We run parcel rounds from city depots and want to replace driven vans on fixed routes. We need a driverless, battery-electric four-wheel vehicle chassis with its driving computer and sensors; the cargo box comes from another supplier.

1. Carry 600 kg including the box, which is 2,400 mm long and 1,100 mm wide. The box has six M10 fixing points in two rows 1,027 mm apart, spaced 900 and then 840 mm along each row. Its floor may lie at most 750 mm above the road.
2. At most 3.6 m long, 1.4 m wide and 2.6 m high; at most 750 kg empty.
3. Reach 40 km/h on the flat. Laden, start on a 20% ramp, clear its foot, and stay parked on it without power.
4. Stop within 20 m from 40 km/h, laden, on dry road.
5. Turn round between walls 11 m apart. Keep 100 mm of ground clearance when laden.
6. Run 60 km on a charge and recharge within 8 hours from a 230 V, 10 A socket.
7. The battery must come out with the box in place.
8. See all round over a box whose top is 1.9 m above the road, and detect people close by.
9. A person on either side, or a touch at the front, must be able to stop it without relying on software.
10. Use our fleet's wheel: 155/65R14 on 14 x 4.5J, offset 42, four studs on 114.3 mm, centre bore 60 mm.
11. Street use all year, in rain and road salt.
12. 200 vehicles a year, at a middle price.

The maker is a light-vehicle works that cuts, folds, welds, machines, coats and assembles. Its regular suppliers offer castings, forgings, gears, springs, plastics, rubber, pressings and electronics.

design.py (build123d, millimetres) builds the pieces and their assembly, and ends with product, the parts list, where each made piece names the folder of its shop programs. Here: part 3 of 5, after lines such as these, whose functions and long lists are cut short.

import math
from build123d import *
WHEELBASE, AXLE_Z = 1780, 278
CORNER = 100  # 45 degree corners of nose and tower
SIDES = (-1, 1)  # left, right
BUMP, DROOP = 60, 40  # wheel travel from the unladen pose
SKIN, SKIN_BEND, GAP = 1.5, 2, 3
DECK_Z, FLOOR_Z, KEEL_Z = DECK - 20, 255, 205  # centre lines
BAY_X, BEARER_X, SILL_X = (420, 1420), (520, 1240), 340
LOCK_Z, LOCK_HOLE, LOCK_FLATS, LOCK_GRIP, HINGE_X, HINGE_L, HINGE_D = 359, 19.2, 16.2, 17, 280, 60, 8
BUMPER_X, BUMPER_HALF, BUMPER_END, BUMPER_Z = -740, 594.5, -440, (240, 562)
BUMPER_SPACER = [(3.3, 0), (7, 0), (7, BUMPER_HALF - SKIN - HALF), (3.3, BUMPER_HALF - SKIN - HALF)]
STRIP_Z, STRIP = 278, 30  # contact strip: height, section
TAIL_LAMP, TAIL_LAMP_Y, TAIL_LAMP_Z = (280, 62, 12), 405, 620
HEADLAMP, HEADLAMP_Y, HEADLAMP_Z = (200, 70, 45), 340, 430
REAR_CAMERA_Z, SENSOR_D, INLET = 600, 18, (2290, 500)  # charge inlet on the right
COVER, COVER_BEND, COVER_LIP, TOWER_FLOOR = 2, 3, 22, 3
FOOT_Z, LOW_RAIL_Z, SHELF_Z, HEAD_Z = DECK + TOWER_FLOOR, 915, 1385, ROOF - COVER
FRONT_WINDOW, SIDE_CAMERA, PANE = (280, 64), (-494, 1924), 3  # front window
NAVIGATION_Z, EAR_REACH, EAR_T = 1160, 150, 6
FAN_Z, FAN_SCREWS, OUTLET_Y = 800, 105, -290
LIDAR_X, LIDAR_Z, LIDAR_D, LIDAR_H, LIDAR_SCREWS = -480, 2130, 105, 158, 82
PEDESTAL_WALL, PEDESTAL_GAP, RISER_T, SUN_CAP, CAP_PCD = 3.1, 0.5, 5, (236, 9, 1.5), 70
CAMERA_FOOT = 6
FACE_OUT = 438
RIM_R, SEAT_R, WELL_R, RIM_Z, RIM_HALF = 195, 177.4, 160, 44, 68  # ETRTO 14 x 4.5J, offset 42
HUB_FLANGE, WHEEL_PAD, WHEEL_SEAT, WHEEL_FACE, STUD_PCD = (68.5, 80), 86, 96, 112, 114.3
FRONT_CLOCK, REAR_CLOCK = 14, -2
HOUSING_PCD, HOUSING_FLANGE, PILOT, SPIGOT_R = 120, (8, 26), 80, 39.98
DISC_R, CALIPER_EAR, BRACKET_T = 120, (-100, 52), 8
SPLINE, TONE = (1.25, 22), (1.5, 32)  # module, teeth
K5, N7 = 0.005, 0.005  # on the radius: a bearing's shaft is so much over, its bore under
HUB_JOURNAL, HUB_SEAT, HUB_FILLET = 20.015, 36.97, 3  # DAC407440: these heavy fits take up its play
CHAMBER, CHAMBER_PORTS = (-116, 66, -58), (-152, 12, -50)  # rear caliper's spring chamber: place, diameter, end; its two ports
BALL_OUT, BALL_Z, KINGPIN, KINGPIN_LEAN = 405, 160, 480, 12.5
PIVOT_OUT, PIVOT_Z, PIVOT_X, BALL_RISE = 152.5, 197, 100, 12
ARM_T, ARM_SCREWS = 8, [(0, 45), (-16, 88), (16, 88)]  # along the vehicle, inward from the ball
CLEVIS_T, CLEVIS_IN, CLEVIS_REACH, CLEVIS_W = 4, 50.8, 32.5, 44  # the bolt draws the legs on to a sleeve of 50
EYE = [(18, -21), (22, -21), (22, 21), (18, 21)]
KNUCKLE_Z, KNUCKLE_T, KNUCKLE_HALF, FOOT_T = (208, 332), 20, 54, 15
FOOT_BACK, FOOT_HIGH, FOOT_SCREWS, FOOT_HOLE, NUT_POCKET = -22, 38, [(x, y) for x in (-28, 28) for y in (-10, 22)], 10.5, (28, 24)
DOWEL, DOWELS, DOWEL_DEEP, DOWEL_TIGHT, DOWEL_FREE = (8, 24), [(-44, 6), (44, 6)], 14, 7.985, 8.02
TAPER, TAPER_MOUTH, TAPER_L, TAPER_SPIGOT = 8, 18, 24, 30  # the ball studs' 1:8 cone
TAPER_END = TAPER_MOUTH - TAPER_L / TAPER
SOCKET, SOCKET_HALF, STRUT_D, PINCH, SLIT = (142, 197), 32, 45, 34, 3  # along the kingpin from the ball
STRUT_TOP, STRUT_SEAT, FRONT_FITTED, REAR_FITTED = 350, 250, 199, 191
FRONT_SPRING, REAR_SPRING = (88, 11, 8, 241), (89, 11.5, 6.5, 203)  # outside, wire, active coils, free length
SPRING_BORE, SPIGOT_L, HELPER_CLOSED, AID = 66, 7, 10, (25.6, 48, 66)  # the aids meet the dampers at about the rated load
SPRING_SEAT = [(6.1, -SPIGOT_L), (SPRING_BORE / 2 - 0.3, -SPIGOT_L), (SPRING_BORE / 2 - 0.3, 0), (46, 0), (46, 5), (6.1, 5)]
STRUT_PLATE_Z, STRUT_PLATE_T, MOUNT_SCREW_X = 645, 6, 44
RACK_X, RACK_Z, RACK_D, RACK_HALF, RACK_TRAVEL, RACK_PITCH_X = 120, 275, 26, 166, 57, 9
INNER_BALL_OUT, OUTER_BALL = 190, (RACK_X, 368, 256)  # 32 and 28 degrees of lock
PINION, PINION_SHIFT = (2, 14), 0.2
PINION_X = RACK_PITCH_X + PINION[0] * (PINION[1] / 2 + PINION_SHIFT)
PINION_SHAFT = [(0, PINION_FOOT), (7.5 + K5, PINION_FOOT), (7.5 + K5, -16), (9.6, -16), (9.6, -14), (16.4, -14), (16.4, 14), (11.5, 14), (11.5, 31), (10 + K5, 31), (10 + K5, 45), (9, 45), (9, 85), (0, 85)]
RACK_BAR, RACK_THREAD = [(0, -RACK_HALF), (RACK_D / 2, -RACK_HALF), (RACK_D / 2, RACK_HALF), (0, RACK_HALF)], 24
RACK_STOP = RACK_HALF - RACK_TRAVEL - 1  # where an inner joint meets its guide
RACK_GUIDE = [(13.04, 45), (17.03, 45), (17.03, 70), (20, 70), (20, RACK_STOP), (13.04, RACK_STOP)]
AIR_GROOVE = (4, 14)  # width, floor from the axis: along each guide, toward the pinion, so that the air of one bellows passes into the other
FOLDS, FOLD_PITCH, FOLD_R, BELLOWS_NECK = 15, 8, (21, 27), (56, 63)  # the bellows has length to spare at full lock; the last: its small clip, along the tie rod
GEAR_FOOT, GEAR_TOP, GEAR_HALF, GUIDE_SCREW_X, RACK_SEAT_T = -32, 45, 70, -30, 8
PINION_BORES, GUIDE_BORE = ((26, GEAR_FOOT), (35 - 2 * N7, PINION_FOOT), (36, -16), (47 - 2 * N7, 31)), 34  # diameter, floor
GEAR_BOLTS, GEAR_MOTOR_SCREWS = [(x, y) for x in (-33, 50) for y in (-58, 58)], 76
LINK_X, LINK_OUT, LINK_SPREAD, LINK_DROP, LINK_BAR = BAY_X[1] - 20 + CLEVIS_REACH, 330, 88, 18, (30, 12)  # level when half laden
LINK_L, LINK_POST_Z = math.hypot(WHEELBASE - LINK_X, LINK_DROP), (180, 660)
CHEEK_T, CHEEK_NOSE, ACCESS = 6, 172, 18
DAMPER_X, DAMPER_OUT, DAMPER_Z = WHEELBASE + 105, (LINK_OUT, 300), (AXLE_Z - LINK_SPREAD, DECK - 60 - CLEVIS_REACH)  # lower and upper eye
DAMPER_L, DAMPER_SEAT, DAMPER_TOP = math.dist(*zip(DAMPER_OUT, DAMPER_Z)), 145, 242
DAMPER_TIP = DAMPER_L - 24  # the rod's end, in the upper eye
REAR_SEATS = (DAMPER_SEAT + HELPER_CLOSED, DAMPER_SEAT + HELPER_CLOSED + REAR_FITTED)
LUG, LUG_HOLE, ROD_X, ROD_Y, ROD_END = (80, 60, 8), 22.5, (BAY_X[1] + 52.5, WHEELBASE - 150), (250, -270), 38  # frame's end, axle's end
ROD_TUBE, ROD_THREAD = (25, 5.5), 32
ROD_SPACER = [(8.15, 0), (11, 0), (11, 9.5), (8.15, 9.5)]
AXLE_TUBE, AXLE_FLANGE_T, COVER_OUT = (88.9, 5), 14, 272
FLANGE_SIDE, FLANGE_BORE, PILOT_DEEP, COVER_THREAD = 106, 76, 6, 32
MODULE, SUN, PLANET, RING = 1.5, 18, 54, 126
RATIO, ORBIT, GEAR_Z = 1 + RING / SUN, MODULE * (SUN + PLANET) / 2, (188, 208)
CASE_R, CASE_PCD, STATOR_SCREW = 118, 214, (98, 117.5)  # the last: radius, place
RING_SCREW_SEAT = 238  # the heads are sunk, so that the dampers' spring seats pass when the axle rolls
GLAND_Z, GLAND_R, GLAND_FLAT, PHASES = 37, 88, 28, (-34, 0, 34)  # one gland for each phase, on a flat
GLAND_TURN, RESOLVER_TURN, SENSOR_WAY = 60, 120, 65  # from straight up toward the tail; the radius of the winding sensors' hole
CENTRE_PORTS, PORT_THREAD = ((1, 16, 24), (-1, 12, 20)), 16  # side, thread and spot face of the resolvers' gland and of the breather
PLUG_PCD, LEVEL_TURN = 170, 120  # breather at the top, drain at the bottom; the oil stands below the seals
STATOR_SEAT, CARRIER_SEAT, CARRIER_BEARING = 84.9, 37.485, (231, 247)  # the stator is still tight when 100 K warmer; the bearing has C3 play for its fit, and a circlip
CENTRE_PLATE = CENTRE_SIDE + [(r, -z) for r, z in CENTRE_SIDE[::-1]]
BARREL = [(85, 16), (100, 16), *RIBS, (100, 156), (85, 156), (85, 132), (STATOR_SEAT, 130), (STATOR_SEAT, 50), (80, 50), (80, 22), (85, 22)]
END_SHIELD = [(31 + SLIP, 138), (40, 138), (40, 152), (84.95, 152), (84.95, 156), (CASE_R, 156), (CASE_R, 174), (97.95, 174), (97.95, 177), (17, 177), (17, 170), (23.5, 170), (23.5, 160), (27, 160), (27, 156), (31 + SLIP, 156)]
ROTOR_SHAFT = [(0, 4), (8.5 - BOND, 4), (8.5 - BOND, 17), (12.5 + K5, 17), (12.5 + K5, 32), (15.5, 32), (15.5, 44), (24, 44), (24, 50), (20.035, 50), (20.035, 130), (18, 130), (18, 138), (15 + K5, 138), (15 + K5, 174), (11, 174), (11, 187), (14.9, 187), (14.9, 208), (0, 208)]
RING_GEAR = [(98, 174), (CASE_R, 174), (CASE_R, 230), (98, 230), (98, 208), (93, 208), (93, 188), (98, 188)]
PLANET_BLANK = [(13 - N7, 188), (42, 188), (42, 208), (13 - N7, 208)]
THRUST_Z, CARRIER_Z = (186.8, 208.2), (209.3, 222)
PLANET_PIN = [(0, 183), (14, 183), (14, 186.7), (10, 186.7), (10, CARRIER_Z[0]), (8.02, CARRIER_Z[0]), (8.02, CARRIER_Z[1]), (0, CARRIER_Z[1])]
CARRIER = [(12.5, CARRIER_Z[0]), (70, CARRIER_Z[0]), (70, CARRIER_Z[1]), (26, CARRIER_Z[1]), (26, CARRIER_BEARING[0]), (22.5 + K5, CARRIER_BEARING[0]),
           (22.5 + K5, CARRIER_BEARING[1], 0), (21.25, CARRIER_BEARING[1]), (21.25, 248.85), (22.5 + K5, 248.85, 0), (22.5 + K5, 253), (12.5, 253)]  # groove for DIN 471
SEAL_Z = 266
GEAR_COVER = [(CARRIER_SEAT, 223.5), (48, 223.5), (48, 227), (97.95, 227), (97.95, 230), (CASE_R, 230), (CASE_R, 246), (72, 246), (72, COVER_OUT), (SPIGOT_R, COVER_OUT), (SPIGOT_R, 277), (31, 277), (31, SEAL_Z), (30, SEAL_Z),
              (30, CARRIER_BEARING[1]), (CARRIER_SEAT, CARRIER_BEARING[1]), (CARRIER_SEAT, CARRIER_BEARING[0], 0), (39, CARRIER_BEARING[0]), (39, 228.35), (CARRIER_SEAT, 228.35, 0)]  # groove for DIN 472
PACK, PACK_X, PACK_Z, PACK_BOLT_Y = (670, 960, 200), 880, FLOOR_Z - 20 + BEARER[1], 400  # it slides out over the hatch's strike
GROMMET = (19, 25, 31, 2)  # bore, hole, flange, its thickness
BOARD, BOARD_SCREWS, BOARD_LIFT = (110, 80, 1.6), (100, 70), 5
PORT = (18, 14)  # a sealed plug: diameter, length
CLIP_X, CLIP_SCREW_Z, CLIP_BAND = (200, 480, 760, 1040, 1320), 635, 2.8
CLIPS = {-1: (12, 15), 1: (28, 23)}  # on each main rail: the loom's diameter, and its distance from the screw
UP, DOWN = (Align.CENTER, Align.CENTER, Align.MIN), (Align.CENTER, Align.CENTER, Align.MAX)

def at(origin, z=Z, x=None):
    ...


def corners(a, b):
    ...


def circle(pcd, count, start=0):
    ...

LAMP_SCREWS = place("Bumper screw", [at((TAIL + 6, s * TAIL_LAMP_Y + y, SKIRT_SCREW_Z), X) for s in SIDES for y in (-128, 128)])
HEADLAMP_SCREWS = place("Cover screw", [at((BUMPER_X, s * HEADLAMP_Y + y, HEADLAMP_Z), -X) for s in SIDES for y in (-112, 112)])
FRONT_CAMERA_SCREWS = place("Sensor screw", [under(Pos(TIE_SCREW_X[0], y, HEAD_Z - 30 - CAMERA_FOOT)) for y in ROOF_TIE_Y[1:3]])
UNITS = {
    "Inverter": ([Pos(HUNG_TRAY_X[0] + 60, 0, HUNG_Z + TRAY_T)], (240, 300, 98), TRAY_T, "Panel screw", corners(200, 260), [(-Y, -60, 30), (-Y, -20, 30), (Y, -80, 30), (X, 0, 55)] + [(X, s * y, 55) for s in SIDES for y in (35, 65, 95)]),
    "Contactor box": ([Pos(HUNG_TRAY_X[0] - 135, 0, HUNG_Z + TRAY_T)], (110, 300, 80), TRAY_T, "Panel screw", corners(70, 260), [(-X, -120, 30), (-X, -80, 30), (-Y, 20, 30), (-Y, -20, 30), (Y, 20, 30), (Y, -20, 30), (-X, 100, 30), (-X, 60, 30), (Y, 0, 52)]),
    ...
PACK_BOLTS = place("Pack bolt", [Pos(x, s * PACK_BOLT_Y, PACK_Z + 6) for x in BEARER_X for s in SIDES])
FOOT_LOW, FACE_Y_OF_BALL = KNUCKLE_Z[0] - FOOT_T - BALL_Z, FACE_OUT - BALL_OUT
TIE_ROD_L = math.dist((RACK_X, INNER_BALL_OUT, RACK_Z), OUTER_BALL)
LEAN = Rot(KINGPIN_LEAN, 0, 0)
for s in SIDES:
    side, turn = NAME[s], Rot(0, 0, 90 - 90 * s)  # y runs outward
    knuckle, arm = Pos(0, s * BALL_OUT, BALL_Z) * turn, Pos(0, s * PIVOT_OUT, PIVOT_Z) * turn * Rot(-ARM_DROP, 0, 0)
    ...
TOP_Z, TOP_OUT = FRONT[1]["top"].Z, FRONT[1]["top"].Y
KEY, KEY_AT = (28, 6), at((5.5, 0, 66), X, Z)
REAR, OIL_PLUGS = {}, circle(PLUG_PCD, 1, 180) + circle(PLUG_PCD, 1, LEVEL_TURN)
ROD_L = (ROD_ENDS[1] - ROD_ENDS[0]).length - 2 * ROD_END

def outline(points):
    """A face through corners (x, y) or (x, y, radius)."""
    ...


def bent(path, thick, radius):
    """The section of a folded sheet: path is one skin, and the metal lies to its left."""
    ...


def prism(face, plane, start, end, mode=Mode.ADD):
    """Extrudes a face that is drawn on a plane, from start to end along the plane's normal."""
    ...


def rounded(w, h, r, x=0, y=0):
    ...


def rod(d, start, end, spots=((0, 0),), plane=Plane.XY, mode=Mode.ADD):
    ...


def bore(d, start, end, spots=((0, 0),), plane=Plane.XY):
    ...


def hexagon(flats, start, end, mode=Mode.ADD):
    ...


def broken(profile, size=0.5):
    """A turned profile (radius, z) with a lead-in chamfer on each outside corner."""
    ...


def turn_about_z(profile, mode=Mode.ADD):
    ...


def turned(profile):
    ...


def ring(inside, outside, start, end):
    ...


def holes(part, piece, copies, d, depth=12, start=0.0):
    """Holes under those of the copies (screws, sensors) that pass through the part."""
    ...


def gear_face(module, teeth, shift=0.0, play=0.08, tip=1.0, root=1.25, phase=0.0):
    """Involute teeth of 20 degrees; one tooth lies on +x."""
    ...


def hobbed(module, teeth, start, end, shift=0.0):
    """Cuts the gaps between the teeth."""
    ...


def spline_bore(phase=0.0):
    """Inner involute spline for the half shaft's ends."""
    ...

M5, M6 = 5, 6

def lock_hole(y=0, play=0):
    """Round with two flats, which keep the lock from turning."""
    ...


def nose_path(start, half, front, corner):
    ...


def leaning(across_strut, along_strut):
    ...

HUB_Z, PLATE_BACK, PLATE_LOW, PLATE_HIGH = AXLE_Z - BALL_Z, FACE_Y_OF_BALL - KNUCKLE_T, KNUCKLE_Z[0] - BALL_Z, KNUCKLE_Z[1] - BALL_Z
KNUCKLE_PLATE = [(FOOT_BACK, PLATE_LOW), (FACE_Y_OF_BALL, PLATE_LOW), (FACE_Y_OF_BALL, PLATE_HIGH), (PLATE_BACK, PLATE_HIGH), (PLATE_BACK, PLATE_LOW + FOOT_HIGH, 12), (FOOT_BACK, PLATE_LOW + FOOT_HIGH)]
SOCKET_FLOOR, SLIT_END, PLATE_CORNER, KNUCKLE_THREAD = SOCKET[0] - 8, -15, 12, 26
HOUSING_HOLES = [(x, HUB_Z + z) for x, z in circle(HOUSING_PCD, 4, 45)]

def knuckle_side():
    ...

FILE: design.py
def make_knuckle():
    face, strut, pinch = FACE_Y_OF_BALL, Plane(LEAN), [leaning(-PINCH, sum(SOCKET) / 2)]
    with BuildPart() as knuckle:
        prism(outline(KNUCKLE_PLATE), Plane.YZ, -KNUCKLE_HALF, KNUCKLE_HALF)
        prism(outline([(-KNUCKLE_HALF, PLATE_LOW), (KNUCKLE_HALF, PLATE_LOW), (KNUCKLE_HALF, PLATE_HIGH, PLATE_CORNER), (-KNUCKLE_HALF, PLATE_HIGH, PLATE_CORNER)]), Plane.XZ, -face, -FOOT_BACK, Mode.INTERSECT)
        prism(knuckle_side(), Plane.YZ, -SOCKET_HALF, SOCKET_HALF)
        bore(PILOT, -face, PILOT_DEEP - face, [(0, HUB_Z)], Plane.XZ)
        bore(10, -face, KNUCKLE_THREAD - face, HOUSING_HOLES, Plane.XZ)
        bore(10, PLATE_LOW, PLATE_LOW + KNUCKLE_THREAD, FOOT_SCREWS)
        bore(DOWEL_TIGHT, PLATE_LOW, PLATE_LOW + DOWEL_DEEP + 2, DOWELS)
        bore(NUT_POCKET[0], PLATE_LOW, PLATE_LOW + NUT_POCKET[1])
        bore(STRUT_D, *SOCKET, plane=strut)
        prism(rounded(SLIT, 40, 0, 0, SLIT_END - 20), strut, SOCKET_FLOOR - 1, SOCKET[1] + 1, Mode.SUBTRACT)
        bore(11, 0, SOCKET_HALF, pinch, Plane.YZ)
        bore(10, -SOCKET_HALF, 0, pinch, Plane.YZ)
    return knuckle.part


def coil(spring, fitted):
    with BuildPart() as tube:
        rod(spring[0], 0, fitted)
        bore(spring[0] - 2 * spring[1], 0, fitted)
    return tube.part


def make_front_spring():
    return coil(FRONT_SPRING, FRONT_FITTED)


def make_rear_spring():
    return coil(REAR_SPRING, REAR_FITTED)


def make_spring_seat():
    return turned(SPRING_SEAT)


def housing_steps():
    """Outline and top of the foot, of the rack's tunnel and of the pinion's boss."""
    tunnel = [(GUIDE_SCREW_X, 24, 8), (-22, 40, 11), (-22, GEAR_HALF), (22, GEAR_HALF), (22, 46, 11), (70, 46, 8)]
    boss = [(-22, 46), (70, 46, 8)]
    whole = lambda half: outline(half + [(x, -y, *r) for x, y, *r in half[::-1]])
    return [(rounded(115, 2 * GEAR_HALF, 8, 12.5), GEAR_FOOT + 15), (whole(tunnel), 23), (whole(boss), GEAR_TOP)]


def make_steering_housing():
    with BuildPart() as housing:
        for face, top in housing_steps():
            prism(face, Plane.XY, GEAR_FOOT, top)
        bore(GUIDE_BORE, -GEAR_HALF, GEAR_HALF, plane=Plane.XZ)  # in one go, so that both guides line up
        for d, start in PINION_BORES:
            bore(d, start, GEAR_TOP, [(PINION_X, 0)])
        bore(9, GEAR_FOOT, GEAR_FOOT + 15, GEAR_BOLTS)
        bore(M6, GEAR_TOP - 18, GEAR_TOP, [(PINION_X + x, y) for x, y in corners(GEAR_MOTOR_SCREWS, GEAR_MOTOR_SCREWS)])
        bore(10, GUIDE_SCREW_X, -10, plane=Plane.YZ)
    return housing.part


RACK_TEETH, SLOT_FLOOR = 12, 9  # gaps to each side of the middle one
RACK_FLAT = math.pi * PINION[0] * (RACK_TEETH + 0.5) + 2


def guide_slot():  # the guide screw keeps the rack from turning, and never meets the slot's ends
    return rounded(7.2, 2 * (RACK_TRAVEL + 3) + 7, 3.6)


def make_rack():
    module, slope = PINION[0], math.tan(math.radians(20))
    root, crest, half = RACK_PITCH_X - 1.25 * module, RACK_PITCH_X + module, math.pi * module / 4 + 0.04
    with BuildPart() as rack:
        turn_about_z(broken(RACK_BAR))
        for s in SIDES:
            bore(14, *sorted((s * RACK_HALF, s * (RACK_HALF - RACK_THREAD))))
        prism(rounded(6, 2 * RACK_FLAT, 0, crest + 3), Plane.XZ, -RACK_D, RACK_D, Mode.SUBTRACT)
        with BuildSketch(Plane.XZ):
            with GridLocations(0, math.pi * module, 1, 2 * RACK_TEETH + 1):
                add(outline([(x, k * (half + (x - RACK_PITCH_X) * slope)) for x, k in ((root, -1), (crest + 1, -1), (crest + 1, 1), (root, 1))]))
        extrude(amount=RACK_D, both=True, mode=Mode.SUBTRACT)
        prism(guide_slot(), Plane.YZ, -RACK_D, -SLOT_FLOOR, Mode.SUBTRACT)
    return rack.part


def make_pinion():
    with BuildPart() as pinion:
        turn_about_z(broken(PINION_SHAFT))
        hobbed(*PINION, -14, 14, PINION_SHIFT)
        prism(rounded(*KEY, KEY[1] / 2), Plane(KEY_AT), 0, 4, Mode.SUBTRACT)  # DIN 6885 keyway
    return pinion.part


def make_rack_guide():
    width, floor = AIR_GROOVE
    with BuildPart() as guide:
        turn_about_z(broken(RACK_GUIDE))
        prism(rounded(floor, width, 0, floor / 2), Plane.XY, RACK_GUIDE[0][1], RACK_STOP, Mode.SUBTRACT)
    return guide.part


# ======== Rear axle
# The housing's faces, plugs and glands are put together with anaerobic sealant, which is no piece and no join here
def make_centre_plate():
    with BuildPart() as plate:
        turn_about_z(broken(CENTRE_PLATE))
        bore(8, -16, 16, circle(CASE_PCD, 6))
        bore(10, -CASE_R, CASE_R, plane=Plane.XZ)  # from the gland past both resolvers to the breather
        for k, thread, face in CENTRE_PORTS:
            bore(thread, *sorted((k * (CASE_R - 1 - PORT_THREAD), k * CASE_R)), plane=Plane.XZ)
            bore(face, *sorted((k * (CASE_R - 1), k * CASE_R)), plane=Plane.XZ)
        bore(6, -20, 20, [(0, -SENSOR_WAY)])
    return plate.part


def make_barrel():
    with BuildPart() as barrel:
        turn_about_z(broken(BARREL))
        prism(rounded(CASE_PCD, GLAND_FLAT, 0, 0, GLAND_Z), Plane.YZ, GLAND_R, 101, Mode.SUBTRACT)
        bore(20, 60, GLAND_R, [(y, GLAND_Z) for y in PHASES], Plane.YZ)
        bore(8, 80, 101, [(0, STATOR_SCREW[1])], Plane.YZ)
    return barrel.part


def make_end_shield():
    with BuildPart() as shield:
        turn_about_z(broken(END_SHIELD))
        bore(8, 156, 174, circle(CASE_PCD, 6))
        bore(9, 156, 174, circle(CASE_PCD, 6, 30))
        bore(14, 162, 174, circle(CASE_PCD, 6, 30))
    return shield.part


def make_rotor_shaft():
    with BuildPart() as shaft:
        turn_about_z(broken(ROTOR_SHAFT))
        hobbed(MODULE, SUN, 187, GEAR_Z[1])
    return shaft.part


def ring_teeth():
    return gear_face(MODULE, RING, play=-0.08, tip=1.25, root=1.05, phase=0.5)


def make_ring_gear():
    with BuildPart() as gear:
        turn_about_z(broken(RING_GEAR))
        prism(ring_teeth(), Plane.XY, *GEAR_Z, Mode.SUBTRACT)
        bore(9, 174, 230, circle(CASE_PCD, 6))
    return gear.part


def make_planet():
    with BuildPart() as planet:
        turn_about_z(broken(PLANET_BLANK))
        hobbed(MODULE, PLANET, *GEAR_Z)
    return planet.part


def make_planet_pin():
    return turned(PLANET_PIN)


CARRIER_PHASE = (90 + REAR_CLOCK) * SPLINE[1] / 360


def make_carrier():
    with BuildPart() as carrier:
        turn_about_z(broken(CARRIER))
        prism(spline_bore(CARRIER_PHASE), Plane.XY, CARRIER_Z[0], CARRIER[-1][1], Mode.SUBTRACT)
        bore(16, *CARRIER_Z, circle(2 * ORBIT, 3))
    return carrier.part


def make_gear_cover():
    with BuildPart() as cover:
        turn_about_z(broken(GEAR_COVER))
        bore(9, 230, 246, circle(CASE_PCD, 6))
        bore(14, RING_SCREW_SEAT, 246, circle(CASE_PCD, 6))
        bore(12, 227, 246, OIL_PLUGS + circle(PLUG_PCD, 1))  # drain, level and breather
        bore(10, COVER_OUT - COVER_THREAD, COVER_OUT, circle(HOUSING_PCD, 4))
    return cover.part


def flange_outline():
    return rounded(FLANGE_SIDE, FLANGE_SIDE, 11)


def flange(hole):  # face, pilot and holes are cut after welding, so that wheel bearing and gear line up
    with BuildPart() as plate:
        prism(flange_outline(), Plane.XY, 0, AXLE_FLANGE_T)
        bore(FLANGE_BORE, 0, AXLE_FLANGE_T)
        bore(PILOT, AXLE_FLANGE_T - PILOT_DEEP, AXLE_FLANGE_T)
        bore(hole, 0, AXLE_FLANGE_T, circle(HOUSING_PCD, 4, 45))
    return plate.part


def make_axle_flange():
    return flange(10)


def make_cover_flange():  # turned by 45 degrees, so that a driver passes the outer flange
    return flange(11)


AXLE_TUBE_L = FACE_OUT - COVER_OUT - 2 * AXLE_FLANGE_T

def make_axle_tube():
    with BuildPart() as tube:
        rod(AXLE_TUBE[0], -AXLE_TUBE_L / 2, AXLE_TUBE_L / 2)
        bore(AXLE_TUBE[0] - 2 * AXLE_TUBE[1], -AXLE_TUBE_L / 2, AXLE_TUBE_L / 2)
    return tube.part


def cheek(nose):
    """A pair of them holds both links and the damper's fork; a driver passes through to the gear cover's bolts."""
    tail, low, ledge = DAMPER_X - WHEELBASE + 32, -LINK_SPREAD - CLEVIS_REACH, FLOOR_Z + 20 - AXLE_Z
    back = [(-24, low, 30), (tail, low, 6), (tail, 22 - LINK_SPREAD, 6), (78, 22 - LINK_SPREAD, 10), (78, 10, 40), (18, LINK_SPREAD + 24, 24), (-18, LINK_SPREAD + 24, 24)]
    ahead = [(-86, ledge, 4), (-CHEEK_NOSE, ledge), (-CHEEK_NOSE, ledge - 14, 6)] if nose else [(-86, 0, 60)]
    with BuildPart() as plate:
        prism(outline(back + ahead), Plane.XY, -CHEEK_T / 2, CHEEK_T / 2)
        bore(AXLE_TUBE[0] + 0.4, -CHEEK_T / 2, CHEEK_T / 2)
        bore(ACCESS, -CHEEK_T / 2, CHEEK_T / 2, circle(HOUSING_PCD, 4))
        bore(12.3, -CHEEK_T / 2, CHEEK_T / 2, [(0, k * LINK_SPREAD) for k in SIDES])
    return plate.part


def make_axle_cheek():
    return cheek(False)


def make_lug_cheek():
    return cheek(True)


def make_axle_lug():  # lies on the left cheeks' noses and takes the lateral rod
    far, cheeks = -LINK_OUT - CLEVIS_IN / 2 - CHEEK_T - ROD_Y[1], CLEVIS_IN / 2 - LINK_OUT - ROD_Y[1]
    with BuildPart() as lug:
        prism(outline([(-20, far - 5, 4), (58, far - 5, 4), (58, cheeks + 12, 10), (20, 20, 18), (-20, 20, 18)]), Plane.XY, 0, LUG[2])
        bore(16.3, 0, LUG[2])
    return lug.part


def make_trailing_arm():  # an eye is welded into each end
    high, thick = LINK_BAR
    with BuildPart() as arm:
        prism(rounded(LINK_L, high, 0, LINK_L / 2), Plane.XY, -thick / 2, thick / 2)
        bore(2 * EYE[1][0] + 0.2, -thick / 2, thick / 2, [(0, 0), (LINK_L, 0)])
    return arm.part


def make_lateral_rod():
    with BuildPart() as tube:
        rod(ROD_TUBE[0], 0, ROD_L)
        bore(ROD_TUBE[0] - 2 * ROD_TUBE[1], 0, ROD_L)
        bore(16, 0, ROD_THREAD)
        bore(16, ROD_L - ROD_THREAD, ROD_L)
    return tube.part


def make_rod_spacer():
    return turned(ROD_SPACER)


def make_bumper_spacer():
    return turned(BUMPER_SPACER)


# ======== Bought: wheels
def make_rim():  # cast alloy wheel with four groups of three spokes and a machined face
    inner, outer = RIM_Z - RIM_HALF, RIM_Z + RIM_HALF
    barrel = [(RIM_R - 6, inner), (RIM_R, inner), (RIM_R, inner + 11), (SEAT_R, inner + 11), (SEAT_R, inner + 34), (WELL_R, inner + 46), (WELL_R, outer - 44), (SEAT_R, outer - 34), (SEAT_R, outer - 11), (RIM_R, outer - 11), (RIM_R, outer),
              (RIM_R - 7, outer), (SEAT_R - 5, outer - 9), (SEAT_R - 5, outer - 31), (WELL_R - 5, outer - 41), (WELL_R - 5, inner + 43), (SEAT_R - 5, inner + 31), (SEAT_R - 5, inner + 6)]
    centre = [(30, WHEEL_PAD), (80, WHEEL_PAD), (110, outer - 18), (SEAT_R - 2, outer - 18), (RIM_R - 3, outer - 4), (RIM_R - 3, outer), (35, WHEEL_FACE), (35, WHEEL_FACE - 6), (30, WHEEL_FACE - 6)]
    wide = [(82, -27, 5), (90, 0, 60), (82, 27, 5), (156, 64, 20), (182, 66, 4), (215, 0), (182, -66, 4), (156, -64, 20)]
    narrow = [(44, 0), (51, -10, 4), (196, -61), (210, -4.5), (60, -4.5, 3), (60, 4.5, 3), (210, 4.5), (196, 61), (51, 10, 4)]
    with BuildPart() as rim:
        turn_about_z(centre)
        with BuildSketch(Plane.XY.offset(WHEEL_PAD)):
            with PolarLocations(0, 4):
                add(outline(wide))
            with PolarLocations(0, 4, 45):
                add(outline(narrow))
        extrude(amount=WHEEL_FACE - WHEEL_PAD, mode=Mode.SUBTRACT)
        turn_about_z(barrel)
        with Locations((0, 0, outer - 14)), PolarLocations(55, 4, 45):  # sunk root of the middle spoke
            Box(30, 8, 12)
        bore(13, WHEEL_PAD, WHEEL_FACE, circle(STUD_PCD, 4))
        bore(31, WHEEL_SEAT, WHEEL_FACE, circle(STUD_PCD, 4))
    return rim.part


def make_tyre():
    half = [(SEAT_R, 45), (SEAT_R, 57), (RIM_R + 0.5, 57), (RIM_R + 3, 70, 6), (230, 80, 50), (272, 70, 20), (AXLE_Z, 42), (AXLE_Z - 7, 41), (AXLE_Z - 7, 35), (AXLE_Z, 34), (AXLE_Z, 16), (AXLE_Z - 7, 15), (AXLE_Z - 7, 9), (AXLE_Z, 8)]
    inside = [(264, 62, 18), (230, 73, 44), (RIM_R + 8, 58)]
    both = lambda points: [(p[0], RIM_Z + p[1], *p[2:]) for p in points] + [(p[0], RIM_Z - p[1], *p[2:]) for p in points[::-1]]
    with BuildPart() as tyre:
        turn_about_z(both(half) + both(inside[::-1])[::-1])
    return tyre.part


def make_centre_cap():
    with BuildPart() as cap:
        turn_about_z([(27.5, 96), (30, 96), (30, WHEEL_FACE - 6), (34.8, WHEEL_FACE - 6), (34.8, WHEEL_FACE, 2), (0, WHEEL_FACE + 2), (0, WHEEL_FACE - 2), (27.5, WHEEL_FACE - 3)])
    return cap.part


def make_wheel_stud():
    return turned([(0, -4), (9, -4), (9, 0), (6.29, 0), (6.29, 11), (6, 11.5), (6, 40), (0, 40)])


def make_wheel_nut():
    with BuildPart() as nut:
        hexagon(19, 3, 13)
        turn_about_z([(0, 0), (11.5, 0), (11.5, 3), (9, 3), (9, 17, 3.5), (0, 17)])
        bore(12, 0, 14.5)
    return nut.part


def make_hub_nut():
    with BuildPart() as nut:
        rod(38, 70, 73)
        hexagon(30, 73, 86)
        bore(20, 70, 86)
    return nut.part


def bearing_ring(size, inner, start=0, shoulder=0.16, chamfer=0.5):
    d, outside, width = size
    split, play, end = d / 2 + shoulder * (outside - d), 0 if inner else 0.03, start + width
    track = [(split + play + rise, start + width * share) for rise, share in ((0, 0), (0, 0.3), (1.5, 0.5), (0, 0.7), (0, 1))]
    return turned([(d / 2, start), *track, (d / 2 + chamfer, end), (d / 2, end - chamfer)] if inner else [(outside / 2, start), (outside / 2, end), *track[::-1]])


BEARINGS = {"Wheel bearing": ("double-row hub bearing DAC407440", (40, 74, 40), 700), "Tail bearing": ("ball bearing 6205-2RS", (25, 52, 15), 128), "Drive bearing": ("ball bearing 6206-2RS", (30, 62, 16), 200),
            "Carrier bearing": ("ball bearing 6009 C3", (45, 75, 16), 245), "Pinion bearing": ("ball bearing 6204-2RS", (20, 47, 14), 106), "Pinion foot bearing": ("ball bearing 6202-2RS", (15, 35, 11), 45)}


def make_wheel_bearing_inner():
    return bearing_ring(BEARINGS["Wheel bearing"][1], True, 20, 0.23, HUB_FILLET)


def make_wheel_bearing_outer():
    return bearing_ring(BEARINGS["Wheel bearing"][1], False, 20, 0.23)


def make_tail_bearing_inner():
    return bearing_ring(BEARINGS["Tail bearing"][1], True)


def make_tail_bearing_outer():
    return bearing_ring(BEARINGS["Tail bearing"][1], False)


def make_drive_bearing_inner():
    return bearing_ring(BEARINGS["Drive bearing"][1], True)


def make_drive_bearing_outer():
    return bearing_ring(BEARINGS["Drive bearing"][1], False)


def make_carrier_bearing_inner():
    return bearing_ring(BEARINGS["Carrier bearing"][1], True)


def make_carrier_bearing_outer():
    return bearing_ring(BEARINGS["Carrier bearing"][1], False)


def make_pinion_bearing_inner():
    return bearing_ring(BEARINGS["Pinion bearing"][1], True)


def make_pinion_bearing_outer():
    return bearing_ring(BEARINGS["Pinion bearing"][1], False)


def make_pinion_foot_bearing_inner():
    return bearing_ring(BEARINGS["Pinion foot bearing"][1], True)


def make_pinion_foot_bearing_outer():
    return bearing_ring(BEARINGS["Pinion foot bearing"][1], False)


def make_needle_bearing():
    return ring(20.04, 26, *GEAR_Z)


def circlip(inside, outside, start, thick):
    with BuildPart() as clip:
        rod(outside, start, start + thick)
        bore(inside, start, start + thick)
        prism(rounded(outside / 2, 12, 0, outside / 2), Plane.XY, start, start + thick, Mode.SUBTRACT)
    return clip.part


def make_housing_circlip():
    return circlip(65, 77, 60, 2.5)


def make_cover_circlip():
    return circlip(66, 78, CARRIER_BEARING[0] - 2.5, 2.5)


def make_carrier_circlip():
    return circlip(42.5, 52, CARRIER_BEARING[1], 1.75)


def make_thrust_washer():
    return ring(20.1, 35, 0, 1)


def lip_seal(d, outside, back, way):
    """Its open side and its lip face the oil, which lies that way from its back."""
    a, b = d / 2, outside / 2
    section = [(a + 1.5, 0), (b, 0), (b, 7), (b - 2, 7), (b - 2, 2), (a + 2.5, 2), (a + 2.5, 6.5), (a, 5)]
    return turned([(r, back + way * z) for r, z in section][::way])


def make_rotor_seal():
    return lip_seal(30, 47, 163, 1)


def make_shaft_seal():
    return lip_seal(35, 62, SEAL_Z + 7, -1)


def caliper(spring):
    x, y = CALIPER_EAR
    with BuildPart() as body:
        prism(outline([(-74, -64, 6), (-122, -66, 10), (-154, 0, 110), (-122, 66, 10), (-74, 64, 6), (-92, 0, 80)]), Plane.XY, 22, 72)
        bore(2 * DISC_R + 4, 41.7, 52.3)  # the pads' faces
        rod(26, 8, 24, [(x, y), (x, -y)])
        rod(54 if spring else 60, -8, 24, [(-114, 0)])
        if spring:  # disc springs apply it unless oil pressure holds them back
            rod(CHAMBER[1], CHAMBER[2], -8, [(CHAMBER[0], 0)])
            rod(12, CHAMBER_PORTS[0], CHAMBER[0], [(k * CHAMBER_PORTS[1], CHAMBER_PORTS[2]) for k in SIDES], Plane.YZ)
        bore(10, 8, 24, [(x, y), (x, -y)])
    return body.part


def make_front_caliper():
    return caliper(False)


def make_rear_caliper():
    return caliper(True)


def make_speed_sensor():
    with BuildPart() as sensor:
        rod(8, -43, 0)
        hexagon(13, 0, 8)
    return sensor.part


# ======== Bought: suspension and steering
def make_bush():
    return ring(20.1, 37.6, -24.8, 24.8)  # squeezed by a tenth in its eye


def ball(d):
    Sphere(d / 2)


def socket(d, mouth):
    """The seat of a ball at the origin, open toward +z in a cone of that half angle."""
    Sphere(d / 2 + 0.03, mode=Mode.SUBTRACT)
    turn_about_z([(0, 0), (30 * math.tan(math.radians(mouth)), 30), (0, 30)], Mode.SUBTRACT)


def make_ball_joint():
    top, far = ARM_T / 2 - BALL_RISE, ARM_SCREWS[1][1]
    with BuildPart() as joint:
        turn_about_z([(0, -19), (21, -19, 5), (21, 7, 2), (0, 7)])
        prism(outline([(-15, 0), (-15, -40), (-31, -far - 12, 10), (31, -far - 12, 10), (15, -40), (15, 0)]), Plane.XY, top, top + 11)
        socket(28, 62)
        bore(10, top, top + 11, [(x, -d) for x, d in ARM_SCREWS])
    return joint.part


def taper_stud(d, neck, seat):
    """A ball on its cone and M14 thread; its nut bears so far from the ball's centre."""
    mouth, cone_end = seat - TAPER_L, seat - 1.6
    with BuildPart() as stud:
        ball(d)
        turn_about_z([(0, 0), (neck / 2, 0), (neck / 2, 16), (TAPER_MOUTH / 2, mouth - 3), (TAPER_MOUTH / 2, mouth), (TAPER_END / 2 + 0.8 / TAPER, cone_end), (7, cone_end), (7, seat + 21), (0, seat + 21)])
    return stud.part


BALL_STUD_L, TIE_STUD_L = FOOT_LOW + FOOT_T, OUTER_BALL[2] - BALL_Z - FOOT_LOW


def make_ball_stud():
    return taper_stud(28, 16, BALL_STUD_L)


def damper_tube(bottom, top, seat, sleeve):
    """Pressure tube with its rod guide, its spring seat and the sleeve that centres the spring."""
    r, inside = SPRING_SEAT[3][0], SPRING_SEAT[2][0]
    turn_about_z([(0, bottom), (STRUT_D / 2, bottom), (STRUT_D / 2, seat - 12), (r, seat - 4), (r, seat), (inside, seat), (inside, seat + sleeve), (STRUT_D / 2, seat + sleeve), (STRUT_D / 2, top), (10.03, top), (10.03, top - 25), (18, top - 25), (18, bottom + 8), (0, bottom + 8)])


def damper_rod(top, seat, bump, droop, end):
    """Piston, rod, stop collar and threaded pin."""
    piston = top - 25 - droop
    turn_about_z([(0, piston - 15), (17.97, piston - 15), (17.97, piston), (10, piston), (10, top + bump), (13, top + bump), (13, seat - SPIGOT_L), (6, seat - SPIGOT_L), (6, end), (0, end)])


STRUT_STROKE, DAMPER_STROKE = (BUMP - 5, DROOP - 5), (BUMP, DROOP)  # the front wheels move further than their struts


def make_strut():
    with BuildPart() as strut:
        damper_tube(SOCKET[0], STRUT_TOP, STRUT_SEAT, SPIGOT_L)
    return strut.part


def make_strut_rod():
    with BuildPart() as strut:
        damper_rod(STRUT_TOP, STRUT_SEAT + FRONT_FITTED, *STRUT_STROKE, KINGPIN + 28)
    return strut.part


def make_top_mount():
    top = STRUT_PLATE_Z - TOP_Z
    with BuildPart() as mount:
        rod(56, -8, top)
        prism(rounded(2 * MOUNT_SCREW_X + 22, 44, 20), Plane.XY, top - 9, top)
        Sphere(15.03, mode=Mode.SUBTRACT)
        bore(44, 7, top)
        bore(8, top - 9, top, [(k * MOUNT_SCREW_X, 0) for k in SIDES])
    return mount.part


def make_top_mount_ball():
    with BuildPart() as part:
        ball(30)
        Box(30, 30, 22, mode=Mode.INTERSECT)
        rod(18, STRUT_SEAT + FRONT_FITTED + 5 - KINGPIN, 0)
        bore(12, -30, 30)
    return part.part


def damper_eye(z):
    (inside, start), (outside, _), (_, end), _ = EYE
    rod(2 * outside, start, end, [(0, z)], Plane.YZ)
    bore(2 * inside, start, end, [(0, z)], Plane.YZ)


def make_damper():
    with BuildPart() as damper:
        damper_tube(32, DAMPER_TOP, DAMPER_SEAT, HELPER_CLOSED + DROOP)
        rod(26, 0, 33)
        damper_eye(0)
    return damper.part


def make_damper_rod():
    with BuildPart() as damper:
        damper_rod(DAMPER_TOP, REAR_SEATS[1], *DAMPER_STROKE, DAMPER_TIP)
    return damper.part


def make_spring_aid():  # hangs on the rod's collar, under the spring seat
    return ring(*AID[:2], -SPIGOT_L - AID[2], -SPIGOT_L)


def make_helper_spring():  # closed under the vehicle's weight; in rebound it opens and keeps the coil seated
    return ring(SPRING_BORE, 86, 0, HELPER_CLOSED)


def make_damper_eye():
    with BuildPart() as eye:
        rod(24, REAR_SEATS[1] + 5, DAMPER_L)
        damper_eye(DAMPER_L)
        bore(12, REAR_SEATS[1], DAMPER_L - 20)
    return eye.part


def make_inner_joint():
    back = RACK_HALF - INNER_BALL_OUT
    with BuildPart() as joint:
        turn_about_z([(0, back - 15), (7, back - 15), (7, back), (15, back), (15, 6, 2), (0, 6)])
        socket(22, 62)
    return joint.part


def make_tie_rod():
    with BuildPart() as tie:
        ball(22)
        turn_about_z([(0, 0), (6, 0), (6, 24), (7, 30), (7, TIE_ROD_L - 32), (0, TIE_ROD_L - 32)])
    return tie.part


def make_tie_rod_end():  # the rod comes in along z; the stud leaves toward +y
    stud = Plane.XZ.rotated((0, 0, 180))
    with BuildPart() as head:
        turn_about_z([(0, -16), (17, -16, 4), (17, 5.5, 2), (0, 5.5)])
        socket(22, 64)
    with BuildPart() as end:
        add(stud.location * head.part)
        turn_about_z([(0, -14), (5, -14), (10.5, -26), (10.5, -60), (7, -60), (7, -28), (0, -28)])
    return end.part


def make_tie_rod_stud():
    return taper_stud(22, 13, TIE_STUD_L)


def make_bellows():  # its small end is stretched over the tie rod; x runs up
    stations = [(20, 78), (20, 96), *[(FOLD_R[k % 2], 102 + FOLD_PITCH * k / 2) for k in range(2 * FOLDS + 1)], (6.5, 244), (6.5, 254)]
    slope = (OUTER_BALL[2] - RACK_Z) / (OUTER_BALL[1] - INNER_BALL_OUT)
    with BuildPart() as boot:
        for wall, mode in ((1.5, Mode.ADD), (0, Mode.SUBTRACT)):
            loft([Face(Wire.make_circle(r + wall, Plane((slope * max(0, z - INNER_BALL_OUT), 0, z)))) for r, z in stations], ruled=True, mode=mode)
    return boot.part


def make_bellows_clip():
    with BuildPart() as clip:
        rod(44.6, 83, 90)
        prism(rounded(5, 9, 1, 24), Plane.XY, 83, 90)  # the crimped ear
        bore(43, 83, 90)
    return clip.part


def make_tie_rod_clip():  # crimped round the neck of the bellows, which it holds on the tie rod
    with BuildPart() as clip:
        rod(17.2, *BELLOWS_NECK)
        prism(rounded(4, 7, 1, 9), Plane.XY, *BELLOWS_NECK)  # the crimped ear
        bore(16, *BELLOWS_NECK)
    return clip.part


def make_steering_motor():
    with BuildPart() as motor:
        prism(rounded(96, 100, 8), Plane.XY, 0, 56)
        rod(56, 46, 62, [(-20, 30)], Plane.YZ)
        rod(78, 62, 190, [(-20, 30)], Plane.YZ)
        rod(60, 56, 68)  # angle sensor
        rod(PORT[0], 68, 68 + PORT[1])
        rod(PORT[0], 190, 190 + PORT[1], [(-20, 30)], Plane.YZ)
        bore(32, 0, 2)
        bore(36.1, 2, 50)
        bore(6.6, 0, 56, corners(GEAR_MOTOR_SCREWS, GEAR_MOTOR_SCREWS))
    return motor.part


def make_steering_motor_output():
    with BuildPart() as output:
        rod(36, 2.1, 49.9)
        bore(18, 2, 44)
        prism(rounded(12, 6, 0, 5.8), Plane.XY, 2, 44, Mode.SUBTRACT)
    return output.part


def make_pinion_key():
    with BuildPart() as key:
        prism(rounded(*KEY, KEY[1] / 2), Plane.XY, 0, KEY[1])
    return key.part


def make_guide_screw():
    with BuildPart() as screw:
        turn_about_z([(0, -20), (3.5, -20), (3.5, -15.5), (5, -15.5), (5, 0), (0, 0)])
        hexagon(16, 0, 6.4)
    return screw.part


def make_dowel():
    return turned([(0, 0), (DOWEL[0] / 2 + K5, 0), (DOWEL[0] / 2 + K5, DOWEL[1]), (0, DOWEL[1])])


def make_rod_end():  # the bolt lies along y, the stud points down
    with BuildPart() as end:
        rod(42, -7.5, 7.5, plane=Plane.XZ)
        turn_about_z([(0, -66), (8, -66), (8, -26), (9, -18), (0, -18)])
        Sphere(14.32, mode=Mode.SUBTRACT)
    return end.part


def make_rod_end_ball():
    with BuildPart() as part:
        ball(28.58)
        Box(30, 21, 30, mode=Mode.INTERSECT)
        bore(16, -15, 15, plane=Plane.XZ)
    return part.part


# ======== Bought: motors and electrics
def make_stator():
    with BuildPart() as stator:
        turn_about_z(broken([(56, 34), (78, 34), (78, 50), (85, 50), (85, 130), (78, 130), (78, 148), (56, 148), (56, 130), (52.6, 130), (52.6, 50), (56, 50)]))
        prism(rounded(8, 8.1, 0, STATOR_SCREW[0] - 12), Plane.XY, 50, 130, Mode.SUBTRACT)  # keyway for the stator screw
    return stator.part


def make_stator_screw():
    with BuildPart() as screw:
        turn_about_z(broken([(0, -16), (4, -16), (4, 0), (0, 0)]))
        hexagon(4, -5, 0, Mode.SUBTRACT)
    return screw.part


def make_wave_spring():
    return ring(54, 61.6, 154, 156)


def make_rotor():
    return ring(40, 104, 50, 130)


def make_resolver_stator():
    return ring(29, 45, 4, 16)


def make_resolver_rotor():
    return ring(17, 28, 5, 17)


def make_oil_plug():
    with BuildPart() as plug:
        rod(12, -12, 0)
        rod(17, 0, 3)
        hexagon(6, -4, 3, Mode.SUBTRACT)
    return plug.part


def make_breather():
    with BuildPart() as vent:
        rod(12, -12, 0)
        hexagon(17, 0, 6)
        rod(15, 6, 10)
    return vent.part


def gland(d, cable, flats, high):
    with BuildPart() as part:
        rod(d, -8, 0)
        hexagon(flats, 0, 6)
        turn_about_z([(0, 6), (flats / 2 - 0.2, 6), (flats / 2 - 0.2, high, 4), (0, high)])
        bore(cable, -8, high)
    return part.part


def make_cable_gland():
    return gland(16, 9.2, 19, 23)


def make_motor_gland():
    return gland(20, 10.2, 24, 24)


def loom_clip(d, reach):  # the screw stands at the origin, the loom lies toward +x
    middle = [(reach, d / 2 + CLIP_BAND)]
    with BuildPart() as clip:
        prism(outline([(-7.5, -7.5, 6), (reach, -7.5), (reach, 7.5), (-7.5, 7.5, 6)]), Plane.XY, 0, 2)
        rod(d + 2 * CLIP_BAND - 0.2, -8.7, 8.7, middle, Plane.XZ)
        bore(d, -8.7, 8.7, middle, Plane.XZ)
        bore(6.4, 0, 2)
    return clip.part


def make_small_loom_clip():
    return loom_clip(*CLIPS[-1])


def make_loom_clip():
    return loom_clip(*CLIPS[1])


def make_earth_stud():
    return turned([(0, 0), (3.75, 0), (3.75, 1), (3, 1), (3, 12), (0, 12)])


def make_earth_terminal():
    with BuildPart() as terminal:
        rod(12, 0, 0.8)
        prism(rounded(12, 3.4, 0, 6), Plane.XY, 0, 0.8)
        rod(4.9, 11, 21.5, [(0, 2)], Plane.YZ)
        bore(6.4, 0, 0.8)
    return terminal.part


def plug_spot(unit, k):
    """The k-th plug's foot on a unit, in the unit's coordinates."""
    _, (length, width, high), _, _, _, plugs = UNITS[unit]
    way, a, b = plugs[k]
    return at((way.X * length / 2, a, b) if way.X else (a, way.Y * width / 2, b) if way.Y else (a, b, high), way)


def cased(unit, fins=0, tank=False, ears=False):
    """A sealed unit with tapped holes in its base."""
    _, (length, width, high), _, screw, pattern, plugs = UNITS[unit]
    with BuildPart() as case:
        prism(rounded(length, width, 6), Plane.XY, 0, high)
        if fins:
            with Locations((0, 0, high)), GridLocations(0, (width - 30) / fins, 1, fins):
                Box(length + 2, (width - 30) / fins - 4, 24, mode=Mode.SUBTRACT)
        if tank:
            prism(rounded(120, 80, 16), Plane.XY, high, high + 60)
            rod(44, high + 60, high + 76)
        if ears:
            prism(rounded(2 * EAR_REACH + 16, 30, 6), Plane.XY, 0, EAR_T)
            bore(5.5, 0, EAR_T, [(k * EAR_REACH, 0) for k in SIDES])
        with Locations(*[plug_spot(unit, k) for k in range(len(plugs))]):
            Cylinder(PORT[0] / 2, PORT[1], align=UP)
        bore(M6 if screw == "Panel screw" else M5, 0, 17, pattern)
    return case.part


def make_inverter():
    return cased("Inverter", fins=18)


def make_contactor_box():
    return cased("Contactor box")


def make_charger():
    return cased("Charger", fins=10)


def make_converter():
    return cased("Converter", fins=8)


def make_auxiliary_battery():
    return cased("Auxiliary battery")


def make_brake_unit():
    return cased("Brake unit", tank=True)


def make_release_valve():
    return cased("Release valve")


def make_steering_contactor():
    return cased("Steering contactor")


def make_safety_relay():
    return cased("Safety relay")


def make_front_body_module():
    return cased("Front body module")


def make_rear_body_module():
    return cased("Rear body module")


def make_speaker():
    return cased("Speaker")


def make_computer():
    return cased("Computer", fins=16)


def make_network_switch():
    return cased("Network switch")


def make_navigation_unit():  # its ears are screwed to the centre post
    return cased("Navigation unit", ears=True)


def make_router():
    return cased("Router")


def make_fuse_box():
    return cased("Fuse box")


def make_terminal_block():
    return cased("Terminal block")


def make_backup_battery():
    return cased("Backup battery")


PACK_PLUGS = [(-300, 130), (-250, 130), (300, 130)]


def make_traction_pack():
    length, width, high = PACK
    with BuildPart() as pack:
        prism(rounded(length, width, 25), Plane.XY, 0, high)
        prism(rounded(length + 16, width + 16, 33), Plane.XY, high - 34, high - 26)  # the lid's flange
        prism(rounded(BEARER_X[1] - BEARER_X[0] + 40, width - 80, 10), Plane.XY, 0, 6)
        with Locations((0, 0, high)), GridLocations(0, 130, 1, 6):
            Box(length - 140, 50, 8, mode=Mode.SUBTRACT)
        for x, y in corners(length - 70, width - 70):  # lifting rings
            rod(44, -y - 5, -y + 5, [(x, high + 16)], Plane.XZ)
            bore(24, -y - 5, -y + 5, [(x, high + 18)], Plane.XZ)
        rod(28, length / 2, length / 2 + 24, PACK_PLUGS, Plane.YZ)
        prism(rounded(90, 60, 8, 0, 100), Plane.XZ, width / 2, width / 2 + 30)  # service disconnect, behind the left hatch
        holes(pack, "Traction pack", PACK_BOLTS, 11, 7)
    return pack.part


def make_lidar():
    with BuildPart() as lidar:
        turn_about_z([(0, 0), (66, 0), (66, 6), (LIDAR_D / 2, 6), (LIDAR_D / 2, 58), (46, 58), (46, LIDAR_H - 14), (0, LIDAR_H - 14)])
        rod(92, LIDAR_H - 14, LIDAR_H)
        rod(PORT[0], -PORT[1], 0)
        bore(5.5, 0, 6, corners(LIDAR_SCREWS, LIDAR_SCREWS))
        bore(M5, LIDAR_H - 13, LIDAR_H, circle(CAP_PCD, 3))
    return lidar.part


def make_lidar_window():
    return ring(92, LIDAR_D, 58, LIDAR_H)


def make_grommet():
    way, hole, flange, lip = GROMMET
    with BuildPart() as grommet:
        rod(hole, -COVER, 0)
        rod(flange, 0, lip)
        rod(flange, -COVER - lip, -COVER)
        bore(way, -COVER - lip, lip)
    return grommet.part


def make_antenna():
    with BuildPart() as antenna:
        turn_about_z([(0, -14), (SENSOR_D / 2, -14), (SENSOR_D / 2, 0), (40, 0), (40, 16, 10), (0, 20)])
    return antenna.part


def make_camera():
    with BuildPart() as camera:
        prism(rounded(30, 30, 4), Plane.XY, -30, 0)
        turn_about_z([(0, 0), (SENSOR_D / 2, 0), (SENSOR_D / 2, 9), (6, 9), (0, 11)])
    return camera.part


def make_front_camera():
    with BuildPart() as camera:
        prism(rounded(110, 90, 6, 5), Plane.XY, -CAMERA_FOOT, 0)
        prism(rounded(60, 260, 6, -20), Plane.XY, -72, -CAMERA_FOOT)
        rod(34, -70, -50, [(y, SIDE_CAMERA[1] - HEAD_Z + 30) for y in (-95, 0, 95)], Plane.YZ)
        prism(rounded(30, 46, 4, 25, 50), Plane.XY, -110, -30)
        holes(camera, "Front camera", FRONT_CAMERA_SCREWS, 5.5, 7)
    return camera.part


def make_sonar():
    return turned([(0, -26), (SENSOR_D / 2, -26), (SENSOR_D / 2, 0), (13, 0), (13, 2.5), (0, 2.5)])


def make_sensor_nut():
    with BuildPart() as nut:
        hexagon(24, 0, 4)
        bore(SENSOR_D, 0, 4)
    return nut.part


def make_fan():
    with BuildPart() as fan:
        prism(rounded(120, 120, 6), Plane.XY, 0, 25)
        bore(112, 0, 25)
        rod(44, 2, 25)
        with Locations((0, 0, 23)), PolarLocations(38, 4, 45):
            Box(40, 5, 4)
        for r in (28, 35, 42, 49):  # finger guard
            turn_about_z([(r, 23), (r + 2, 23), (r + 2, 25), (r, 25)])
        with Locations((0, 0, 11)), PolarLocations(37, 7):
            Box(34, 22, 1.5, rotation=(40, 0, 0))
        bore(M5, 0, 25, corners(FAN_SCREWS, FAN_SCREWS))
    return fan.part


def indicator_lens():
    return rounded(96, TAIL_LAMP[1] - 8, 6)


def make_tail_lamp():
    with BuildPart() as lamp:
        prism(rounded(*TAIL_LAMP[:2], 8), Plane.XY, 0, 6)
        prism(rounded(130, TAIL_LAMP[1] - 8, 6, -50), Plane.XY, 6, TAIL_LAMP[2])
        rod(PORT[0], -PORT[1], 0)
        holes(lamp, "Tail lamp", LAMP_SCREWS, 6.6, 7)
    return lamp.part


def make_indicator():
    with BuildPart() as lens:
        prism(indicator_lens(), Plane.XY, 6, TAIL_LAMP[2])
    return lens.part


def make_headlamp():
    length, high, deep = HEADLAMP
    with BuildPart() as lamp:
        prism(rounded(length + 44, high + 14, 12), Plane.XY, -deep, 0)
        prism(rounded(length, high, 12), Plane.XY, 0, 5)
        holes(lamp, "Headlamp", HEADLAMP_SCREWS, M5, 16)
    return lamp.part


def make_contact_strip():
    with BuildPart() as strip:
        path = nose_path(BUMPER_X + CORNER + 5, BUMPER_HALF, BUMPER_X, CORNER + 5)[1:-1]
        prism(bent(path[::-1], STRIP, SKIN_BEND + SKIN), Plane.XY, STRIP_Z - STRIP / 2, STRIP_Z + STRIP / 2)
    return strip.part


def make_charge_inlet():
    with BuildPart() as inlet:
        prism(rounded(80, 80, 8), Plane.XY, -12, 0)
        rod(56, -55, 10)
        bore(M5, -12, 0, corners(64, 64))
    return inlet.part


def make_stop_disc():
    with BuildPart() as disc:
        rod(60, 0, 1)
        bore(22.3, 0, 1)
    return disc.part


def make_stop_body():
    return turned([(0, -13), (11, -13), (11, 1), (14.75, 1), (14.75, 12), (9.15, 12), (9.15, 5), (0, 5)])


def make_stop_head():
    with BuildPart() as head:
        turn_about_z([(0, 10), (9, 10), (9, 21), (20, 21, 1.5), (20, 40, 9), (0, 40)])
    return head.part


def make_stop_nut():
    return ring(22, 29, -COVER - 6, -COVER)


def make_stop_contacts():
    with BuildPart() as contacts:
        prism(rounded(29, 38, 2), Plane.XY, -47, -13)
    return contacts.part


def make_main_switch():
    return turned([(0, -38), (9.5, -38), (9.5, 0), (12, 0), (12, 3), (6.55, 3), (6.55, -14), (0, -14)])


def make_main_switch_nut():
    with BuildPart() as nut:
        hexagon(22, -COVER - 2.5, -COVER)
        bore(19, -COVER - 2.5, -COVER)
    return nut.part


def make_main_switch_key():  # with the cylinder that it turns
    with BuildPart() as key:
        rod(13, -14, 3)
        prism(outline([(-4, 3), (4, 3), (4, 8), (11, 8, 3), (11, 26, 6), (-11, 26, 6), (-11, 8, 3), (-4, 8)]), Plane.XZ, -1, 1)
    return key.part


def hinge_half(side, knuckles):
    """One leaf of the hatch's hinge: the pin lies along x in the outer face, the leaf behind the sheet."""
    root = HINGE_D / 2 + 0.2
    with BuildPart() as leaf:
        prism(outline([(side * root, -SKIN), (side * 26, -SKIN), (side * 26, -SKIN - 2), (side * root, -SKIN - 2)]), Plane.YZ, -HINGE_L / 2, HINGE_L / 2)
        for k in knuckles:
            x = HINGE_L * (k / 5 - 0.5)
            rod(HINGE_D, x + 0.1, x + HINGE_L / 5 - 0.1, plane=Plane.YZ)
            prism(outline([(0, -SKIN), (side * (root + 1), -SKIN), (side * (root + 1), -SKIN - 2), (0, -SKIN - 2)]), Plane.YZ, x + 0.1, x + HINGE_L / 5 - 0.1)
        rod(3 if side > 0 else 3.06, -HINGE_L / 2, HINGE_L / 2, plane=Plane.YZ, mode=Mode.ADD if side > 0 else Mode.SUBTRACT)
    return leaf.part


def make_hinge_leaf():
    return hinge_half(1, (0, 2, 4))


def make_hinge_flap():
    return hinge_half(-1, (1, 3))


def make_lock_barrel():
    with BuildPart() as barrel:
        prism(lock_hole(play=0.2), Plane.XY, 0.2 - LOCK_GRIP, 0)
        turn_about_z(broken([(0, 0), (14, 0), (14, 3), (0, 3)]))
        bore(13.1, -LOCK_GRIP, 3)
    return barrel.part


def make_lock_nut():
    with BuildPart() as nut:
        hexagon(22, -SKIN - 3, -SKIN)
        bore(19, -SKIN - 3, -SKIN)
    return nut.part


def make_lock_plug():
    with BuildPart() as plug:
        rod(13, -LOCK_GRIP, 3)
        prism(rounded(2.3, 7.8, 0), Plane.XY, -10, 3, Mode.SUBTRACT)
    return plug.part


def make_lock_cam():
    with BuildPart() as cam:
        prism(rounded(16, 45, 6, 0, -12.5), Plane.XY, -LOCK_GRIP - 2, -LOCK_GRIP)
        rod(10, -LOCK_GRIP - 5, -LOCK_GRIP - 2)  # its screw's head
    return cam.part


def make_board_spacer():
    return ring(3.2, 6, 0, BOARD_LIFT)


# ======== Bought: screws and nuts
# Screws of the running gear are class 10.9, and each screw without a lock nut has a locking patch; their names leave that out
def screw(kind, d, length):
    head, high = {"button": (1.75 * d if d > 5 else 1.9 * d, 0.55 * d), "cap": ({3: 5.5, 5: 8.5, 6: 10, 8: 13, 10: 16}.get(d), d), "hexagon": ({8: 13, 10: 16, 12: 18, 16: 24}.get(d), {8: 5.3, 10: 6.4, 12: 7.5, 16: 10}.get(d))}[kind]
    with BuildPart() as part:
        turn_about_z([(0, -length), (d / 2 - 0.5, -length), (d / 2, 0.5 - length), (d / 2, 0), (0, 0)])
        if kind == "hexagon":
            hexagon(head, 0, high)
        else:
            turn_about_z([(0, 0), (head / 2, 0), (head / 2, high, 0.8 * high if kind == "button" else 0.1 * d), (0, high)])
            hexagon(0.62 * d if kind == "button" else 0.8 * d, 0.4 * high, high, Mode.SUBTRACT)
    return part.part


def nut(d, flats, high):
    with BuildPart() as part:
        hexagon(flats, 0, high)
        bore(d, 0, high)
    return part.part
